We sell small drill presses and bench lathes to home workshops and repair shops, and want our own drill chuck to ship with them and to sell as a spare.
The product is a keyed drill chuck, supplied with its arbor and its loose hand key.

1. Grip plain round shanks from 1.5 to 13 mm without changing any part.
2. Fit spindles and tailstocks with a Morse taper 1 socket, DIN 228 form A: 12.065 mm at the gauge line, 1:20.047, 53.5 mm long, with an M6 drawbar.
3. Come off its arbor and fit other arbors with a B16 short taper, DIN 238: 15.733 mm at the large end, 24 mm long.
4. Hold a 13 mm drill at light feed in steel, with 1.5 kN of thrust and 6 N m of torque together, after one hand has put 6 N m on the key.
5. Go from shut to fully open by hand, without the key, in no more than 15 turns. The setting must not creep under vibration.
6. Run-out of a gripped pin: 0.25 mm at most.
7. Diameter up to 48 mm. From the spindle's gauge line to the foremost point, up to 100 mm, since small presses have little height.
8. Mass with arbor and key up to 500 g.
9. Run at up to 3,000 rpm, with nothing standing out from its round outside once the key is removed.
10. Work among chips and cutting oil with occasional greasing, and come apart on a workshop press for cleaning and to replace worn parts.
11. Volume: 30,000 a year.

We are a general metalworking firm with machining, grinding, presses, sheet metal, welding, heat treatment and surface finishing. Our regular suppliers cover castings, forgings, powder-metal parts, mouldings, extrusions, wire and springs.

---

**What the drill asks of the grip**

At 13 mm, 6 N m is 6 / 0.0065 = 0.92 kN around the shank. With 1.5 kN along it, the friction needed is √(1.5² + 0.92²) = 1.76 kN. At 0.15 on dry steel, the gripping faces must press with about 11.7 kN in all. One hand supplies 6 N m, so the chuck needs both a gear reduction and a wedge.

**Closing three jaws with one ring**

Three jaws centre a round shank. They slide in bores that converge toward the nose, and a threaded nut around them drives all three. The main choices are weighed at the brief's limits, with friction of 0.10 on greased faces.

| Choice | Option | Result |
| --- | --- | --- |
| Gripping | Spring collets, about 1 mm of range each | About 12 collets; fails need 1 |
| | **Three sliding jaws** | One set covers the range |
| Jaw angle | 10° | 33.7 mm stroke, 17 turns at 2 mm pitch; too many |
| | **15°** | 22.2 mm, 11.1 turns, 1.8 kN of holding friction |
| | 20° | 16.3 mm, but only 1.4 kN of friction; slips if the shank is clear of the tool bore's floor |
| Nut and gear | One toothed ring, split | The split crosses the teeth, and only the thin sleeve hoops it |
| | **Plain split nut inside an unbroken gear ring** | Whole teeth, and a stiff hoop |

The opening between the middles of the gripping lands runs from 1.4 to 13.3 mm, so each jaw moves 5.95 mm radially, and 5.95 / tan 15° = 22.2 mm along the axis.

**From hand to jaw**

The key has 11 teeth and the ring 30, so 6 N m becomes 16.4 N m; 15 N m is left after losses. The thread's mean radius is 13.5 mm, its lead angle 1.35°, and the nut rubs on its thrust face at about 16.7 mm radius. The push on the jaws is then 15,000 / (13.5 × tan 7.05° + 16.7 × 0.10) = 4.5 kN. The wedge turns it into 4.5 / tan(15° + 5.7°) = 11.9 kN of grip, or 1.8 kN of friction.

The lead angle is far below the friction angle of 4.6° to 5.7°, so the setting should stay without a ratchet. At the lower friction the push rises to 5.5 kN and the grip to about 5 kN a jaw; the parts' briefs give these higher loads.

The thread is a buttress form with a 7° load flank. It spreads the nut with 4.5 × tan 7° = 0.55 kN; a 30° flank would spread it with 2.6 kN.

**A nut that cannot be slipped on**

The nut's thread starts at about 24.7 mm bore. It runs in a groove between a 29.9 mm neck and a 36.4 mm thrust flange, so no whole ring can reach it. A screwed-on flange would put a joint in the 4.5 kN path. Instead the nut is finished as one ring, cracked in two, laid in from both sides and hooped by the gear ring, 0.04 mm tight. Two lugs on the gear ring enter notches 4 and 3 mm wide, which key the nut and let the halves in only as a pair.

**Jaws and body**

Each jaw is a 7.86 mm rod in a 7.9 mm bore. Facets at 120° meet when shut, and a land between them grips. The lands are ground to an 8 mm bore in the assembled chuck, which removes the added errors of bores, thread and jaws at that opening. Their teeth lie a third of a pitch apart from jaw to jaw, so the tips stay level.

Tooth crests lie about 0.9 mm under the plain back and do not rub in the nose. The back ends in a step that meets the nut at full opening. The tails are trimmed to 20.15 mm radius when open; with 0.25 mm of air and 1 mm of sleeve, the chuck is 42.8 mm across.

The body has a 13.5 mm tool bore, 27.5 mm deep, with a 6 mm hole behind it for a drift. Three key holes lie between the jaws.

**A key that needs a bearing**

The key's 6 mm pilot turns in a 6.1 mm hole, and its front face seats on the nose. The teeth of both gears taper toward the crossing of their axes, so they bear along the whole face. The tooth force is about 16.4 / 0.018 = 910 N. The bar reaches 54 mm to one side, where 6 N m takes 111 N.

A spring in the pilot pushes the key out when it is let go. With 0.35 mm wire, 3 mm across and about 10 working turns, it gives 0.8 N/mm. Seating the key squeezes it by 8.2 mm, which takes 6.6 N. As the pilot leaves its hole, 5.65 mm further out, 2 N is left, against the key's weight of 0.4 N.

**Two tapers**

The arbor has a B16 stub and an MT1 shank. With 1.5 kN of thrust and friction of 0.10, the shank carries about 0.10 × (1.5 / 0.125) kN × 5.37 mm = 6.4 N m, before any preload from the mallet. The M6 drawbar adds to this. The stub ends 2 mm before the socket's floor, so it seats on the taper.

**How 30,000 a year are made**

| Piece | Material | Process | What it asks of the shape |
| --- | --- | --- | --- |
| Body, 1 | 16MnCr5 | Turned; jaw bores drilled from the rear while the nose is solid; case-hardened, ground, honed | Free way in for the drill; relief at the socket's bottom |
| Jaws, 3 | 42CrMo4 | Cut from ground rod, milled, hardened, ground | Teeth that a form cutter reaches |
| Nut halves, 2 | 42CrMo4 | Turned and threaded as one ring, hardened, ground, cracked | Two notches to crack from; a lead-in |
| Gear ring, 1 | Sintered steel | Pressed with teeth and lugs, sintered, turned, hardened, ground | Rounded tooth roots, no undercut in the pressed shape |
| Sleeve, 1 | DC01 | Deep-drawn, pierced, knurled, bored, blackened | Even wall, round corner |
| Arbor, 1 | C45 | Turned, induction-hardened, ground between centres | Centres; a relief between the tapers |
| Key pinion, 1 | 16MnCr5 | Forged with teeth, turned, drilled, hardened, blackened | Teeth that leave the die along the axis |
| Key bar, 1 | 16MnCr5 | Straightened and cut from wire, hardened, blackened | Stock diameter, weldable grade |
| Key spring, 1 | Spring steel | Coiled from wire by the spring supplier | An end coil that the pilot's hole grips |

Rod, tube, sheet and wire are bought as stock, with lithium EP2 grease containing MoS2. The key's spring is bought in too, and there are no screws.

**Putting it together**

1. Slide the greased jaws in from the rear, in order, with their tips level.
2. Lay the nut halves into the groove from both sides.
3. Press the gear ring on from the nose, wide lug to wide notch.
4. Press the sleeve on from the rear.
5. Tighten the jaws on spacers, grind the lands with the chuck running on its socket, and flush.
6. Check travel and run-out, 0.2 mm at most to leave 0.05 mm for the arbor, then seat the arbor.
7. Weld the bar to the pinion, harden and blacken the key, then press the spring into its pilot.

**Verdict on each need**

1. Range: met, 1.4 to 13.2 mm for the 1.5 to 13 mm asked; shanks over 8 mm bear on the edges of the lands, which takes 0.1 mm off the full opening.
2. Morse taper 1 and M6 drawbar: met, with 12.065 mm at the gauge line, 1:20.047 and 53.5 mm of length as asked, and an M6 thread 16 mm deep.
3. B16, removable: met, 15.733 mm at the large end and 24 mm long, as in DIN 238; a drift through the open jaws parts it.
4. Holding 1.5 kN with 6 N m: to be tested. The estimate is 1.8 kN against 1.76 kN, which is no real margin, and a chuck run dry of grease will slip. The instructions sold with it must therefore have the shank pushed down to the floor of the tool bore, which then takes the thrust and leaves the grip only the torque's 0.92 kN, about half of what it can hold. The test, due before release, must include a chuck that is due for greasing; a dry one, with friction of 0.15 throughout, holds only about 1.1 kN and may still slip.
5. Turns: met, 11.1 of the 15 allowed. No creep: to be tested; the lead angle supports it.
6. Run-out: to be tested on every chuck.
7. Size: met, 42.8 mm across (limit 48) and 87 mm from gauge line to shut tips (limit 100).
8. Mass: met, 430 g against 500 g.
9. Smooth outside: met at both ends of travel; the sleeve covers the tails. At 3,000 rpm even a full 19 g rod at 13 mm radius pulls outward with only 24 N, against about 4 kN of grip a jaw. Balance is to be tested.
10. Chips: to be tested; there are no seals, only close running gaps. Dismantling: met; the sleeve presses off rearward and the ring forward. Replacing worn jaws stays open: they also need a new nut and grinding in the assembled chuck, which a workshop press can't do, so the buyer must say whether worn chucks can come back for it.
11. Volume: the processes suit 30,000 a year; cost is not worked out.

**Trade-offs accepted**

- When shut, only 2.6 mm of each jaw's plain back is still in the nose, and the rod's sides guide the rest.
- The trimmed tails also leave the least thread flank when shut.
- The flange is only 0.6 mm thick over the jaw bores at its chamfered rear edge.
- Jaws and nut are replaced as a set, and the lands are ground again, if the buyer agrees (need 10).
- The spring's hole takes 8% of the pilot's bending strength.

**Not accepted**

A key that stays in the chuck: a forgotten one would be flung at whoever stands there, so the spring in its pilot pushes it out when let go. Whether it does so every time, with oil and chips in the teeth, is to be tested before release, and the user must still see that the key is out before starting. The free spring also stands 9.5 mm out of the pilot, where it can be bent and then fail to push; before release it needs a guiding plunger in a deeper hole, which is not in the model yet; a fixed guard has no room, as the pilot ends only 0.25 mm short of the key hole's full-width depth.

design.py (build123d, millimetres) builds the pieces and their assembly, and ends with product, the parts list, where each made piece names the folder of its shop programs. Its other words: bodies: what moves as one, the first standing still; joins: how the copies of a body hold; joints: a tree, each at 0 in the pose drawn; stops: copies that meet at the end of a range; couples: gears, screws, belts and cables; order: each copy with the way it comes from, and how far; show: about six seconds of the product at work; beside: lies by the product; part_of: the larger machine; yearly: how many are made in a year; spec: the ratings, loads, sizes and flows of such a product.

FILE: design.py
"""Keyed three-jaw drill chuck, 1.5 to 13 mm, on an MT1 arbor, with its key.

The chuck's pieces have z along its axis, counted rearward from the face of the nose, and are drawn shut.
"""
from math import atan, cos, degrees, pi, radians, sin, sqrt, tan

from build123d import *


EDGE = 0.3  # broken edges
LEAD_IN = 0.5

# Body
FACE_D, NOSE_D = 24.2, 30.5
CONE_LENGTH, NOSE_LENGTH = 5.4, 22.3
NECK_D, NECK_END = 29.9, 24.8  # guides the jaws on under the gear ring
GROOVE_D, GROOVE_FILLET = 23, 0.5
FLANGE_D, FLANGE_FRONT, FLANGE_BACK = 36.4, 33.5, 37.5  # the thrust flange; the gear ring runs on its rim
BOSS_D, BOSS_FILLET, BODY_LENGTH = 21.85, 1, 62.5  # the back of the sleeve runs on the boss
TOOL_BORE, TOOL_DEPTH = 13.5, 27.5
DRIFT_HOLE = 6  # for knocking the arbor out
KEY_Z, KEY_HOLE, KEY_HOLE_MOUTH = 17, 6.1, 7.2
KEY_HOLE_DEPTH = 5.9

# Tapers: B16 to DIN 238, MT1 to DIN 228 form A
B16_D, B16_LENGTH, B16_TAPER = 15.733, 24, 1 / 20.02
B16_SEATING = 0.02  # the stub's interference when it is driven home
SOCKET_FLOOR, SOCKET_RELIEF_D, SOCKET_RELIEF = 36.5, 14.9, 1.5
MT1_D, MT1_LENGTH, MT1_TAPER = 12.065, 53.5, 1 / 20.047
ARBOR_SHOULDER, ARBOR_END = 65.5, 126
ARBOR_RELIEF_D, ARBOR_RELIEF, ARBOR_FILLET = 12, 2.5, 1
DRAWBAR, DRAWBAR_DEPTH, DRAWBAR_DRILL, DRAWBAR_DRILL_DEPTH = 6, 16, 5, 20  # M6
DRAWBAR_MOUTH, CENTRE_D = 7, 3  # 60 degree centres
ARBOR_START = BODY_LENGTH - B16_LENGTH
MT1_GAUGE = ARBOR_END - MT1_LENGTH  # the taper goes on past this line, up to the relief

# Sleeve
SLEEVE_D, SLEEVE_CORNER = 42.8, 4
SLEEVE_FRONT, SLEEVE_BACK = 27.7, 59
KNURL_BANDS, KNURL_WIDTH = (38, 50.8), 5
KNURL_TEETH, KNURL_ANGLE, KNURL_DEPTH, KNURL_VEE = 90, 30, 0.22, 0.5  # diamond knurl of 90 degree grooves
SLEEVE_WALL, SLEEVE_HOLE = 1, 22
SLEEVE_SEAT_D, SLEEVE_SEAT_END = 41, 35  # ends short of the knurl
SLEEVE_LEAD_IN = 0.6, 0.15  # long and deep
SLEEVE_PRESS = 0.035  # leaves the cup elastic

# Jaws
GRIP_SHUT, GRIP_OPEN = 1.4, 13.3
LAND_D = 8  # the lands are ground to this bore in the assembled chuck, true to its socket
JAW_ANGLE, JAW_BORE = 15, 7.9
JAW_D = JAW_BORE - 0.04
JAW_OFFSET = 3.15  # from the chuck's axis to a jaw's, at the face of the nose
JAW_TIP, JAW_TIP_CHAMFER = -14.5, 0.4
SLOPE, COS = tan(radians(JAW_ANGLE)), cos(radians(JAW_ANGLE))
JAW_AXIS = Pos(JAW_OFFSET, 0, 0) * Rot(0, JAW_ANGLE, 0)
SPREAD = (GRIP_OPEN - GRIP_SHUT) / 2
STROKE = SPREAD / SLOPE
JAW_TAIL, JAW_TAIL_CHAMFER = 32.5, 0.5
JAW_TAIL_R = SLEEVE_D / 2 - SLEEVE_WALL - 0.25  # the open tails are trimmed to this radius

# Nut: threaded and hardened as one ring, then cracked from two notches
NUT_D, NUT_COLLAR_D, NUT_PRESS = 35.94, 30.6, 0.04
NUT_FRONT, NUT_BACK = NECK_END + 0.05, FLANGE_FRONT - 0.05
SHOULDER = 26.8  # the gear ring stops here
NUT_LEAD_IN = 1.8, 0.45  # long and deep
NUT_COUNTERSINK, NUT_FILLET = 0.6, 0.5  # the countersinks blunt both ends of the thread
NOTCH_WIDTHS = {90: 4, 270: 3}  # by angle; unequal, so that the halves go into the ring only as a pair
NOTCH_FLOOR, NOTCH_END, NOTCH_ROUND = 15.9, SHOULDER + 1.5, 1.25

# Conical buttress thread, 7 and 45 degrees, right-handed
PITCH, THREAD_MEAN_D = 2, 27
LOAD_FLANK = tan(radians(7))
JAW_ROOT = 2  # under the jaw's plain back; the crests lie under it too, so that they don't rub in the nose
JAW_TOOTH = 1.6  # height of a tooth's long flank
JAW_ROOT_R = 12  # the jaws' teeth curve more tightly than the nut's small end
NUT_CREST, NUT_ROOT = 0.3, 1.48  # over the jaws' roots; this leaves 0.17 of end play
JAW_STEP = NUT_FRONT - STROKE  # the plain back ends here, and stops the open jaw against the nut
FIRST_GROOVE = JAW_STEP + 0.3  # where jaw A's groove crosses its middle plane
NUT_GROOVE = FIRST_GROOVE - 0.1  # where the nut's groove would
LEAD_ANGLE = degrees(atan(PITCH / (pi * THREAD_MEAN_D)))

# Straight bevel gears. Sizes hold at the ring's rim, and the teeth of both taper toward the crossing of the axes.
RING_D, RING_BORE = 41.8, 30.8
RING_TEETH, PINION_TEETH = 30, 11
RIM = RING_D / 2
RING_TIP, RING_ROOT = 6.5, 9  # behind the key's axis
RING_GAP, FLANK, RING_FILLET = 1, 28, 0.6  # width of a gap's floor, slope of its sides, radius between them
RING_LAND = (NOSE_LENGTH - KEY_Z) * RIM / RING_TIP  # inside this radius the tips are level with the back of the nose
PINION_TIP, PINION_FILLET = 8.7, 0.35
PINION_GAP = [(6.2, 1.05), (7.55, 2.2), (8.7, 4.45)]  # distance from the key's axis and width, at root, pitch line and tip
RING_SEAT_D, SKIRT_D = NUT_D - NUT_PRESS, SLEEVE_SEAT_D + SLEEVE_PRESS
JOURNAL_D, SPIGOT_D = FLANGE_D + 0.08, 40.6  # the skirt's end clears the nut on its way on, and leads the sleeve
SKIRT_RELIEF = [(SKIRT_D / 2 - 0.2, SLEEVE_FRONT), (SKIRT_D / 2 - 0.2, SLEEVE_FRONT + 0.5), (SKIRT_D / 2, SLEEVE_FRONT + 1.2)]
RING_RUN_OUT = [(RING_SEAT_D / 2, SHOULDER + 1.6), (RING_SEAT_D / 2 - 0.35, SHOULDER)]
RING_RELIEF = [(RING_BORE / 2 + LEAD_IN, SHOULDER), (RING_BORE / 2 + 0.2, SHOULDER - EDGE), (RING_BORE / 2, SHOULDER - EDGE)]
LUG_LENGTH, LUG_HEIGHT, LUG_PLAY, LUG_DRAFT = 4, 1.1, 0.06, 5  # two lugs key the ring into the nut's notches

# Key: z along its axis, counted from the chuck's axis when it is in mesh; the pinion's face seats on the nose
PILOT_D, PILOT_TIP = 6, 9.6
PINION_FRONT, PINION_BACK = NOSE_D / 2, 21.2
COLLAR_D, COLLAR_BACK = 17.8, 23.2
SHANK_D, SHANK_END = 10.5, 43
KEY_ROUND = 0.5
BAR_D, BAR_LONG, BAR_SHORT = 5.5, 54, 26
BAR_Z = SHANK_END + BAR_D / 2 - 1  # the bar is welded into a saddle 1 deep, forged in the shank's end

# Key's spring, which pushes the key out of the chuck; the narrow end of a hole in the pilot grips its last coil
SPRING_WIRE, SPRING_D, SPRING_PITCH, SPRING_TURNS = 0.35, 3, 1.5, 11
SPRING_HOLE, SPRING_FLOOR = 3.2, 17
SPRING_SEAT_D, SPRING_SEAT = 2.9, 1.5


def jaw_back(z):
    """Radius of the cone on which the jaws' backs slide."""
    return JAW_OFFSET + JAW_D / 2 / COS + SLOPE * z


def jaw_root(z):
    return jaw_back(z) - JAW_ROOT


def nut_bore(z):
    return jaw_root(z) + NUT_CREST


def nut_root(z):
    return jaw_root(z) + NUT_ROOT


def b16(z):
    return B16_D + (z - BODY_LENGTH) * B16_TAPER


def mt1(z):
    return MT1_D - (z - MT1_GAUGE) * MT1_TAPER


def cone_depth(d, angle=140):
    return d / 2 / tan(radians(angle / 2))


def turns(first, start, end):
    """The places, a pitch apart from first, that lie between start and end."""
    return [z for z in (first + PITCH * k for k in range(int(end / PITCH) + 1)) if start < z < end]


def jaw_grooves(number):
    """The roots of jaw 0, 1 or 2, by z; they lie a third of a pitch apart from jaw to jaw."""
    return turns(FIRST_GROOVE + PITCH * number / 3, JAW_STEP, JAW_TAIL - JAW_TAIL_CHAMFER)


def nut_outline():
    """Radius and z of the nut's bore, from the thrust face to the front."""
    back, front = NUT_BACK - NUT_COUNTERSINK, NUT_FRONT + NUT_COUNTERSINK
    return [(nut_root(NUT_BACK), NUT_BACK), (nut_bore(back), back), (nut_bore(front), front), (nut_root(NUT_FRONT), NUT_FRONT)]


def corners(sketch, *points):
    return [sketch.vertices().sort_by_distance((r, z))[0] for r, z in points]


def make_body():
    nose, neck, flange, boss, taper_end = NOSE_D / 2, NECK_D / 2, FLANGE_D / 2, BOSS_D / 2, SOCKET_FLOOR + SOCKET_RELIEF
    with BuildPart() as body:
        with BuildSketch(Plane.XZ) as section:
            Polygon((TOOL_BORE / 2, 0), (FACE_D / 2, 0), (nose, CONE_LENGTH), (nose, NOSE_LENGTH), (neck, NOSE_LENGTH), (neck, NECK_END),
                    (GROOVE_D / 2, NECK_END), (GROOVE_D / 2, FLANGE_FRONT), (flange, FLANGE_FRONT),
                    (flange, FLANGE_BACK), (boss, FLANGE_BACK), (boss, BODY_LENGTH),
                    (B16_D / 2, BODY_LENGTH), (b16(taper_end) / 2, taper_end), (SOCKET_RELIEF_D / 2, taper_end),
                    (SOCKET_RELIEF_D / 2, SOCKET_FLOOR), (DRIFT_HOLE / 2, SOCKET_FLOOR),
                    (DRIFT_HOLE / 2, TOOL_DEPTH + cone_depth(TOOL_BORE - DRIFT_HOLE)), (TOOL_BORE / 2, TOOL_DEPTH), align=None)
            chamfer(corners(section, (TOOL_BORE / 2, 0), (flange, FLANGE_FRONT), (flange, FLANGE_BACK), (B16_D / 2, BODY_LENGTH)), EDGE)
            chamfer(corners(section, (boss, BODY_LENGTH)), LEAD_IN)
            fillet(corners(section, (boss, FLANGE_BACK)), BOSS_FILLET)
            fillet(corners(section, (GROOVE_D / 2, NECK_END), (GROOVE_D / 2, FLANGE_FRONT)), GROOVE_FILLET)
        revolve(axis=Axis.Z)
        with PolarLocations(0, 3), Locations(JAW_AXIS):
            Cylinder(JAW_BORE / 2, 2 * BODY_LENGTH, mode=Mode.SUBTRACT)
        with PolarLocations(nose, 3, start_angle=60), Locations(Pos(0, 0, KEY_Z) * Rot(0, 90, 0)):
            CounterSinkHole(KEY_HOLE / 2, KEY_HOLE_MOUTH / 2, KEY_HOLE_DEPTH, counter_sink_angle=90)
            with Locations((0, 0, -KEY_HOLE_DEPTH)):
                Cone(0, KEY_HOLE / 2, cone_depth(KEY_HOLE, 118), align=(Align.CENTER, Align.CENTER, Align.MAX), mode=Mode.SUBTRACT)
    return body.part


def make_jaw(number):
    root, crest, top = JAW_ROOT_R, JAW_ROOT_R + JAW_TOOTH, JAW_ROOT_R + 2 * JAW_ROOT
    with BuildPart() as groove:
        with BuildSketch(Plane.XZ):
            Polygon((root, 0), (top, (root - top) * LOAD_FLANK), (top, PITCH), (crest, PITCH), (crest, JAW_TOOTH), align=None)
        revolve(axis=Axis.Z, revolution_arc=60)
    with BuildPart() as jaw:
        with Locations(JAW_AXIS):
            Cylinder(JAW_D / 2, 2 * BODY_LENGTH)
        split(bisect_by=Plane.XY.offset(JAW_TIP))
        split(bisect_by=Plane.XY.offset(JAW_TAIL), keep=Keep.BOTTOM)
        chamfer(jaw.faces().sort_by(Axis.Z)[0].edges(), JAW_TIP_CHAMFER)
        # two facets at 120 degrees, and the gripping land between them
        for side in (30, -30):
            split(bisect_by=Plane.YZ.rotated((0, 0, side)))
        with Locations(((GRIP_SHUT - LAND_D) / 2, 0, 0)):
            Cylinder(LAND_D / 2, 2 * JAW_TAIL, rotation=(0, 0, 180), mode=Mode.SUBTRACT)
        # the tail, trimmed to the inside of the sleeve
        with BuildSketch(Plane.XZ.shift_origin((-SPREAD, 0, 0))):
            Polygon((JAW_TAIL_R, 0), (JAW_TAIL_R + JAW_D, 0), (JAW_TAIL_R + JAW_D, JAW_TAIL), (JAW_TAIL_R - JAW_TAIL_CHAMFER, JAW_TAIL),
                    (JAW_TAIL_R, JAW_TAIL - JAW_TAIL_CHAMFER), align=None)
        revolve(axis=Axis((-SPREAD, 0, 0), (0, 0, 1)), mode=Mode.SUBTRACT)
        # the step, which takes the place of the first groove, and the teeth
        centre = jaw_root(JAW_STEP) - root
        with BuildSketch(Plane.XZ.shift_origin((centre, 0, JAW_STEP))):
            Polygon((root, 0), (top, 0), (top, top - root), align=None)
        revolve(axis=Axis((centre, 0, 0), (0, 0, 1)), mode=Mode.SUBTRACT)
        with Locations(*[Pos(jaw_root(z) - root, 0, z) * Rot(LEAD_ANGLE, 0, -30) for z in jaw_grooves(number)]):
            add(groove.part, mode=Mode.SUBTRACT)
    return jaw.part


def nut_groove(z, arc=200):
    """An arc of the nut's groove about +x, where its root lies at z."""
    rise, depth = PITCH * arc / 360, NUT_ROOT + EDGE
    root, z = nut_root(z - rise / 2), z - rise / 2
    with BuildPart() as groove:
        with BuildLine() as turn:
            Helix(PITCH / COS, rise, root, center=(0, 0, z), cone_angle=JAW_ANGLE)
        with BuildSketch(Plane.XZ):
            Polygon((root, z), (root - depth, z + depth * LOAD_FLANK), (root - depth, z - depth), align=None)
        sweep(path=turn.line, is_frenet=True)
    return Rot(0, 0, -arc / 2) * groove.part


def make_nut_half(number):
    collar, rim = NUT_COLLAR_D / 2, NUT_D / 2
    grooves = [Rot(0, 0, 180 * number) * nut_groove(z) for z in turns(NUT_GROOVE + PITCH * number / 2, NUT_FRONT - PITCH / 4, NUT_BACK + PITCH / 4)]
    with BuildPart() as nut:
        with BuildSketch(Plane.XZ) as section:
            Polygon(*nut_outline(), (collar, NUT_FRONT), (collar, SHOULDER), (rim - NUT_LEAD_IN[1], SHOULDER),
                    (rim, SHOULDER + NUT_LEAD_IN[0]), (rim, NUT_BACK), align=None)
            chamfer(corners(section, (collar, NUT_FRONT), (rim, NUT_BACK)), EDGE)
            fillet(corners(section, (collar, SHOULDER)), NUT_FILLET)
        revolve(axis=Axis.Z)
        for groove in grooves:
            add(groove, mode=Mode.SUBTRACT)
        with BuildSketch():
            for angle, width in NOTCH_WIDTHS.items():
                with PolarLocations(NOTCH_FLOOR, 1, start_angle=angle):
                    RectangleRounded(rim, width, NOTCH_ROUND, align=(Align.MIN, Align.CENTER))
        extrude(amount=NOTCH_END, mode=Mode.SUBTRACT)
        split(bisect_by=Plane.YZ, keep=(Keep.TOP, Keep.BOTTOM)[number])
    return nut.part


def ring_gaps():
    """The gear ring's tooth gaps, each tapering toward the crossing of the axes."""
    depth = RING_ROOT - RING_TIP + RING_FILLET
    with BuildPart() as gap:
        for x in (RING_BORE / 2 - 1, RIM + 1):
            with BuildSketch(Plane.YZ.shift_origin((0, 0, KEY_Z)).offset(x)) as section:
                with Locations((0, RING_ROOT)):
                    Trapezoid(RING_GAP + 2 * depth * tan(radians(FLANK)), depth, 90 - FLANK, align=(Align.CENTER, Align.MAX))
                fillet(section.vertices().group_by(Axis.Y)[-1], RING_FILLET)
                scale(by=x / RIM, about=(0, 0, 0))
        loft(ruled=True)
    return PolarLocations(0, RING_TEETH, start_angle=180 / RING_TEETH) * gap.part


def ring_lugs():
    with BuildPart() as lugs:
        for angle, width in NOTCH_WIDTHS.items():
            for rise in (0, LUG_HEIGHT):
                play = LUG_PLAY + rise * tan(radians(LUG_DRAFT))
                with BuildSketch(Plane.XY.offset(SHOULDER + rise)), PolarLocations(NOTCH_FLOOR + play, 1, start_angle=angle):
                    RectangleRounded(LUG_LENGTH, width - 2 * play, NOTCH_ROUND - play, align=(Align.MIN, Align.CENTER))
            loft(ruled=True)
    return lugs.solids()


def make_gear_ring():
    bore, seat, journal, skirt, spigot = RING_BORE / 2, RING_SEAT_D / 2, JOURNAL_D / 2, SKIRT_D / 2, SPIGOT_D / 2
    gaps, lugs = ring_gaps(), ring_lugs()
    with BuildPart() as ring:
        with BuildSketch(Plane.XZ) as section:
            Polygon((bore, NOSE_LENGTH), (RING_LAND, NOSE_LENGTH), (RIM, KEY_Z + RING_TIP), (RIM, SLEEVE_FRONT), *SKIRT_RELIEF,
                    (skirt, SLEEVE_SEAT_END - 1), (spigot, SLEEVE_SEAT_END), (spigot, FLANGE_BACK), (journal, FLANGE_BACK),
                    (journal, NUT_BACK), (seat, NUT_BACK - LEAD_IN), *RING_RUN_OUT, *RING_RELIEF, align=None)
            chamfer(corners(section, (journal, FLANGE_BACK), (spigot, FLANGE_BACK)), EDGE)
        revolve(axis=Axis.Z)
        add(gaps, mode=Mode.SUBTRACT)
        add(lugs)
    return ring.part


def make_sleeve():
    with BuildPart() as sleeve:
        with BuildSketch(Plane.XY.offset(SLEEVE_FRONT)):
            Circle(SLEEVE_D / 2)
        extrude(amount=SLEEVE_BACK - SLEEVE_FRONT)
        fillet(sleeve.edges().sort_by(Axis.Z)[-1], SLEEVE_CORNER)
        offset(amount=-SLEEVE_WALL, openings=sleeve.faces().sort_by(Axis.Z)[0])
        Hole(SLEEVE_HOLE / 2)
        with BuildSketch(Plane.XY.offset(SLEEVE_FRONT)):
            Circle(SLEEVE_SEAT_D / 2)
        extrude(amount=SLEEVE_SEAT_END - SLEEVE_FRONT, mode=Mode.SUBTRACT)
        with Locations((0, 0, SLEEVE_FRONT)):
            Cone(SLEEVE_SEAT_D / 2 + SLEEVE_LEAD_IN[1], SLEEVE_SEAT_D / 2, SLEEVE_LEAD_IN[0],
                 align=(Align.CENTER, Align.CENTER, Align.MIN), mode=Mode.SUBTRACT)
        for hand in (1, -1):
            with PolarLocations(SLEEVE_D / 2 - KNURL_DEPTH + KNURL_VEE / sqrt(2), KNURL_TEETH, start_angle=hand):
                with Locations(*[Pos(0, 0, z) * Rot(hand * KNURL_ANGLE, 0, 45) for z in KNURL_BANDS]):
                    Box(KNURL_VEE, KNURL_VEE, KNURL_WIDTH / cos(radians(KNURL_ANGLE)), mode=Mode.SUBTRACT)
    return sleeve.part


def make_arbor():
    neck, hole_end = ARBOR_SHOULDER + ARBOR_RELIEF, ARBOR_END - DRAWBAR_DRILL_DEPTH
    stub = [((b16(z) + B16_SEATING) / 2, z) for z in (ARBOR_START, ARBOR_SHOULDER)]
    shank = [(mt1(z) / 2, z) for z in (neck, ARBOR_END)]
    with BuildPart() as arbor:
        with BuildSketch(Plane.XZ) as section:
            Polygon((0, ARBOR_START + cone_depth(CENTRE_D, 60)), (CENTRE_D / 2, ARBOR_START), *stub,
                    (ARBOR_RELIEF_D / 2, ARBOR_SHOULDER), (ARBOR_RELIEF_D / 2, neck - 1), *shank,
                    (DRAWBAR_DRILL / 2, ARBOR_END), (DRAWBAR_DRILL / 2, hole_end), (0, hole_end - cone_depth(DRAWBAR_DRILL)), align=None)
            chamfer(corners(section, *stub, shank[1]), LEAD_IN)
            fillet(corners(section, (ARBOR_RELIEF_D / 2, ARBOR_SHOULDER)), ARBOR_FILLET)
        revolve(axis=Axis.Z)
        with Locations((0, 0, ARBOR_END)):
            CounterSinkHole(DRAWBAR / 2, DRAWBAR_MOUTH / 2, DRAWBAR_DEPTH, counter_sink_angle=60)
    return arbor.part


def make_key_pinion():
    left, right = ([(x, side * width / 2) for x, width in PINION_GAP] for side in (1, -1))
    with BuildPart() as gap:
        for z in (PINION_FRONT, PINION_BACK):
            with BuildSketch(Plane.XY.offset(z)) as section:
                with BuildLine():
                    ThreePointArc(*left)
                    ThreePointArc(*right)
                    Line(left[0], right[0])
                    Line(left[-1], right[-1])
                make_face()
                fillet(section.vertices().group_by(Axis.X)[0], PINION_FILLET)
                scale(by=z / RIM, about=(0, 0, 0))
        loft(ruled=True)
    pilot, collar, shank = PILOT_D / 2, COLLAR_D / 2, SHANK_D / 2
    hole, seat = SPRING_HOLE / 2, SPRING_SEAT_D / 2
    with BuildPart() as key:
        with BuildSketch(Plane.XZ) as section:
            Polygon((0, SPRING_FLOOR + cone_depth(SPRING_SEAT_D)), (seat, SPRING_FLOOR), (seat, SPRING_FLOOR - SPRING_SEAT),
                    (hole, SPRING_FLOOR - SPRING_SEAT - LEAD_IN), (hole, PILOT_TIP), (pilot, PILOT_TIP), (pilot, PINION_FRONT),
                    *[(PINION_TIP * z / RIM, z) for z in (PINION_FRONT, PINION_BACK)], (collar, PINION_BACK),
                    (collar, COLLAR_BACK), (shank, COLLAR_BACK), (shank, SHANK_END), (0, SHANK_END), align=None)
            fillet(corners(section, (pilot, PILOT_TIP), (pilot, PINION_FRONT), (collar, COLLAR_BACK), (shank, COLLAR_BACK),
                           (shank, SHANK_END)), KEY_ROUND)
        revolve(axis=Axis.Z)
        with PolarLocations(0, PINION_TEETH):
            add(gap.part, mode=Mode.SUBTRACT)
        with Locations(Pos(0, 0, BAR_Z) * Rot(0, 90, 0)):
            Hole(BAR_D / 2)
    return key.part


def make_key_bar():
    with BuildPart() as bar:
        with BuildSketch(Plane.XY.offset(-BAR_LONG)):
            Circle(BAR_D / 2)
        extrude(amount=BAR_LONG + BAR_SHORT)
        chamfer(bar.edges().filter_by(GeomType.CIRCLE), LEAD_IN)
    return bar.part


def make_key_spring():
    """The spring at its free length, in place in the pilot."""
    radius, rise = (SPRING_D - SPRING_WIRE) / 2, SPRING_PITCH * SPRING_TURNS
    end = SPRING_FLOOR - SPRING_WIRE / 2 - rise
    with BuildPart() as spring:
        with BuildLine() as coils:
            Helix(SPRING_PITCH, rise, radius, center=(0, 0, end))
        with BuildSketch(Plane.XZ), Locations((radius, end)):
            Circle(SPRING_WIRE / 2)
        sweep(path=coils.line, is_frenet=True)
    return spring.part


CHUCK = Pos(0, 0, SLEEVE_D / 2) * Rot(0, 90, 0) * Rot(0, 0, 74)
JAWS = [CHUCK * Rot(0, 0, 120 * number) for number in range(3)]
KEY_LEAN = atan((COLLAR_D - SHANK_D) / 2 / (SHANK_END - COLLAR_BACK))
BAR_HEIGHT = KEY_ROUND + (SHANK_D / 2 - KEY_ROUND) * cos(KEY_LEAN) - (BAR_Z - SHANK_END + KEY_ROUND) * sin(KEY_LEAN)
BAR_DIP = atan((BAR_HEIGHT - BAR_D / 2) / BAR_LONG)
KEY = Pos(82.6, -40.4, BAR_HEIGHT) * Rot(0, 0, -2) * Rot(-90 - degrees(KEY_LEAN), 0, -degrees(BAR_DIP)) * Pos(0, 0, -BAR_Z)

if __name__ == "__main__":
    assembly = Compound(children=[
        CHUCK * make_body(),  # Body-1
        JAWS[0] * make_jaw(0),  # Jaw A-1
        JAWS[1] * make_jaw(1),  # Jaw B-1
        JAWS[2] * make_jaw(2),  # Jaw C-1
        CHUCK * make_nut_half(0),  # Nut half A-1
        CHUCK * make_nut_half(1),  # Nut half B-1
        CHUCK * make_gear_ring(),  # Gear ring-1
        CHUCK * make_sleeve(),  # Sleeve-1
        CHUCK * make_arbor(),  # Arbor-1
        KEY * make_key_pinion(),  # Key pinion-1
        KEY * Pos(0, 0, BAR_Z) * Rot(0, 90, 0) * make_key_bar(),  # Key bar-1
        KEY * make_key_spring(),  # Key spring-1
    ])

OPEN = STROKE / PITCH * 360  # degrees of the sleeve from shut to open
GUIDES = {name: (place * JAW_AXIS).z_axis for name, place in zip("ABC", JAWS)}
ACROSS = CHUCK.x_axis.direction

product = {
    "name": "Keyed drill chuck 1.5-13 mm with MT1 arbor",
    "yearly": 30000,
    "pieces": {
        "Body": {"folder": "body", "material": "case-hardening steel 16MnCr5", "finish": "steel"},
        **{f"Jaw {n}": {"folder": f"jaw_{n.lower()}", "material": "alloy steel 42CrMo4", "finish": "steel"} for n in "ABC"},
        **{f"Nut half {n}": {"folder": f"nut_half_{n.lower()}", "material": "alloy steel 42CrMo4", "finish": "steel"} for n in "AB"},
        "Gear ring": {"folder": "gear_ring", "material": "sintered steel", "finish": "sintered steel"},
        "Sleeve": {"folder": "sleeve", "material": "steel DC01", "finish": "blackened steel"},
        "Arbor": {"folder": "arbor", "material": "steel C45", "finish": "steel"},
        "Key pinion": {"folder": "key_pinion", "material": "case-hardening steel 16MnCr5", "finish": "blackened steel"},
        "Key bar": {"folder": "key_bar", "material": "case-hardening steel 16MnCr5", "finish": "blackened steel"},
        "Key spring": {"folder": "key_spring", "material": "spring steel", "finish": "steel"},
    },
    "bodies": {
        "body": ["Body-1", "Arbor-1"],
        "sleeve": ["Nut half A-1", "Nut half B-1", "Gear ring-1", "Sleeve-1"],
        **{f"jaw {n}": [f"Jaw {n}-1"] for n in "ABC"},
    },
    "joins": [
        ["Arbor-1", "Body-1", "press"],  # a self-holding taper, seated with a mallet and parted with a drift
        # the ring holds the cracked faces together; its lugs and the fit carry the torque, the thrust flange the end load
        ["Nut half A-1", "Gear ring-1", "press"],
        ["Nut half B-1", "Gear ring-1", "press"],
        ["Gear ring-1", "Sleeve-1", "press"],
        ["Key bar-1", "Key pinion-1", "weld"],  # resistance weld
        ["Key spring-1", "Key pinion-1", "press"],  # by its last coil
    ],
    "joints": [
        {"name": "sleeve", "type": "hinge", "on": "body", "moves": "sleeve", "at": (CHUCK * Pos(0, 0, FLANGE_FRONT)).position,
         "axis": [-1, 0, 0], "range": [0, OPEN]},
        *[{"name": f"jaw {n}", "type": "slide", "on": "body", "moves": f"jaw {n}", "at": guide.position, "axis": guide.direction,
           "range": [0, STROKE / COS]} for n, guide in GUIDES.items()],
    ],
    "couples": [{"follows": f"jaw {n}", "drive": "sleeve", "ratio": PITCH / COS / 360, "between": [f"Jaw {n}-1", f"Nut half {half}-1"]}
                for n, half in zip("ABC", "ABB")],
    "stops": [
        *[{"joint": f"jaw {n}", "at": 0, "between": [f"Jaw {n}-1", f"Jaw {other}-1"]} for n, other in zip("ABC", "BCA")],
        *[{"joint": f"jaw {n}", "at": STROKE / COS, "between": [f"Jaw {n}-1", f"Nut half {half}-1"]} for n, half in zip("ABC", "ABA")],
    ],
    "order": [
        {"put": ["Body-1"]},
        # thread, jaw bores, thrust face and both journals are greased (lithium EP2 with MoS2); lands and tapers stay dry
        *[{"put": [f"Jaw {n}-1"], "from": guide.direction, "travel": 65} for n, guide in GUIDES.items()],
        {"put": ["Nut half A-1"], "from": ACROSS, "travel": 25},
        {"put": ["Nut half B-1"], "from": -ACROSS, "travel": 25},
        {"put": ["Gear ring-1"], "from": [-1, 0, 0], "travel": 55},  # its wide lug in line with the nut's wide notch
        {"put": ["Sleeve-1"], "from": [1, 0, 0], "travel": 40},
        # the lands are now ground, with the chuck running on its socket, and flushed; run-out 0.2 at most
        {"put": ["Arbor-1"], "from": [1, 0, 0], "travel": 30},
        {"group": "key", "steps": [{"put": ["Key pinion-1"]}, {"put": ["Key bar-1"], "from": KEY.z_axis.direction, "travel": 10},
                                   # the key is hardened and blackened before it gets its spring
                                   {"put": ["Key spring-1"], "from": -KEY.z_axis.direction, "travel": 20}]},
        {"put": ["@key"], "from": [0, 0, 1], "travel": 30},
    ],
    "show": [{"move": {"sleeve": OPEN}, "seconds": 3}, {"move": {"sleeve": 0}, "seconds": 3}],
    "beside": ["Key pinion-1", "Key bar-1", "Key spring-1"],
    "part_of": "drill press or lathe tailstock",
    "spec": {
        "size": [140.5, None, SLEEVE_D],
        "grams": 430,
        "mates": [["Arbor-1", "MT1 shank"], ["Arbor-1", "B16 arbor"], ["Body-1", "B16 chuck"]],
        "work": [{"drive": "sleeve", "by": "hand", "out": "jaw A", "travel": STROKE / COS}],
        "loads": [{"joint": "sleeve", "newton_metres": 15},  # 6 N m on the key, which drives the gear ring
                  # a 13 mm drill's thrust of 1500 N, shared by the jaws
                  *[{"on": f"Jaw {n}-1", "newtons": 500, "way": [1, 0, 0], "at": (place * Pos(GRIP_SHUT / 2, 0, JAW_TIP / 2)).position}
                    for n, place in zip("ABC", JAWS)]],
    },
}
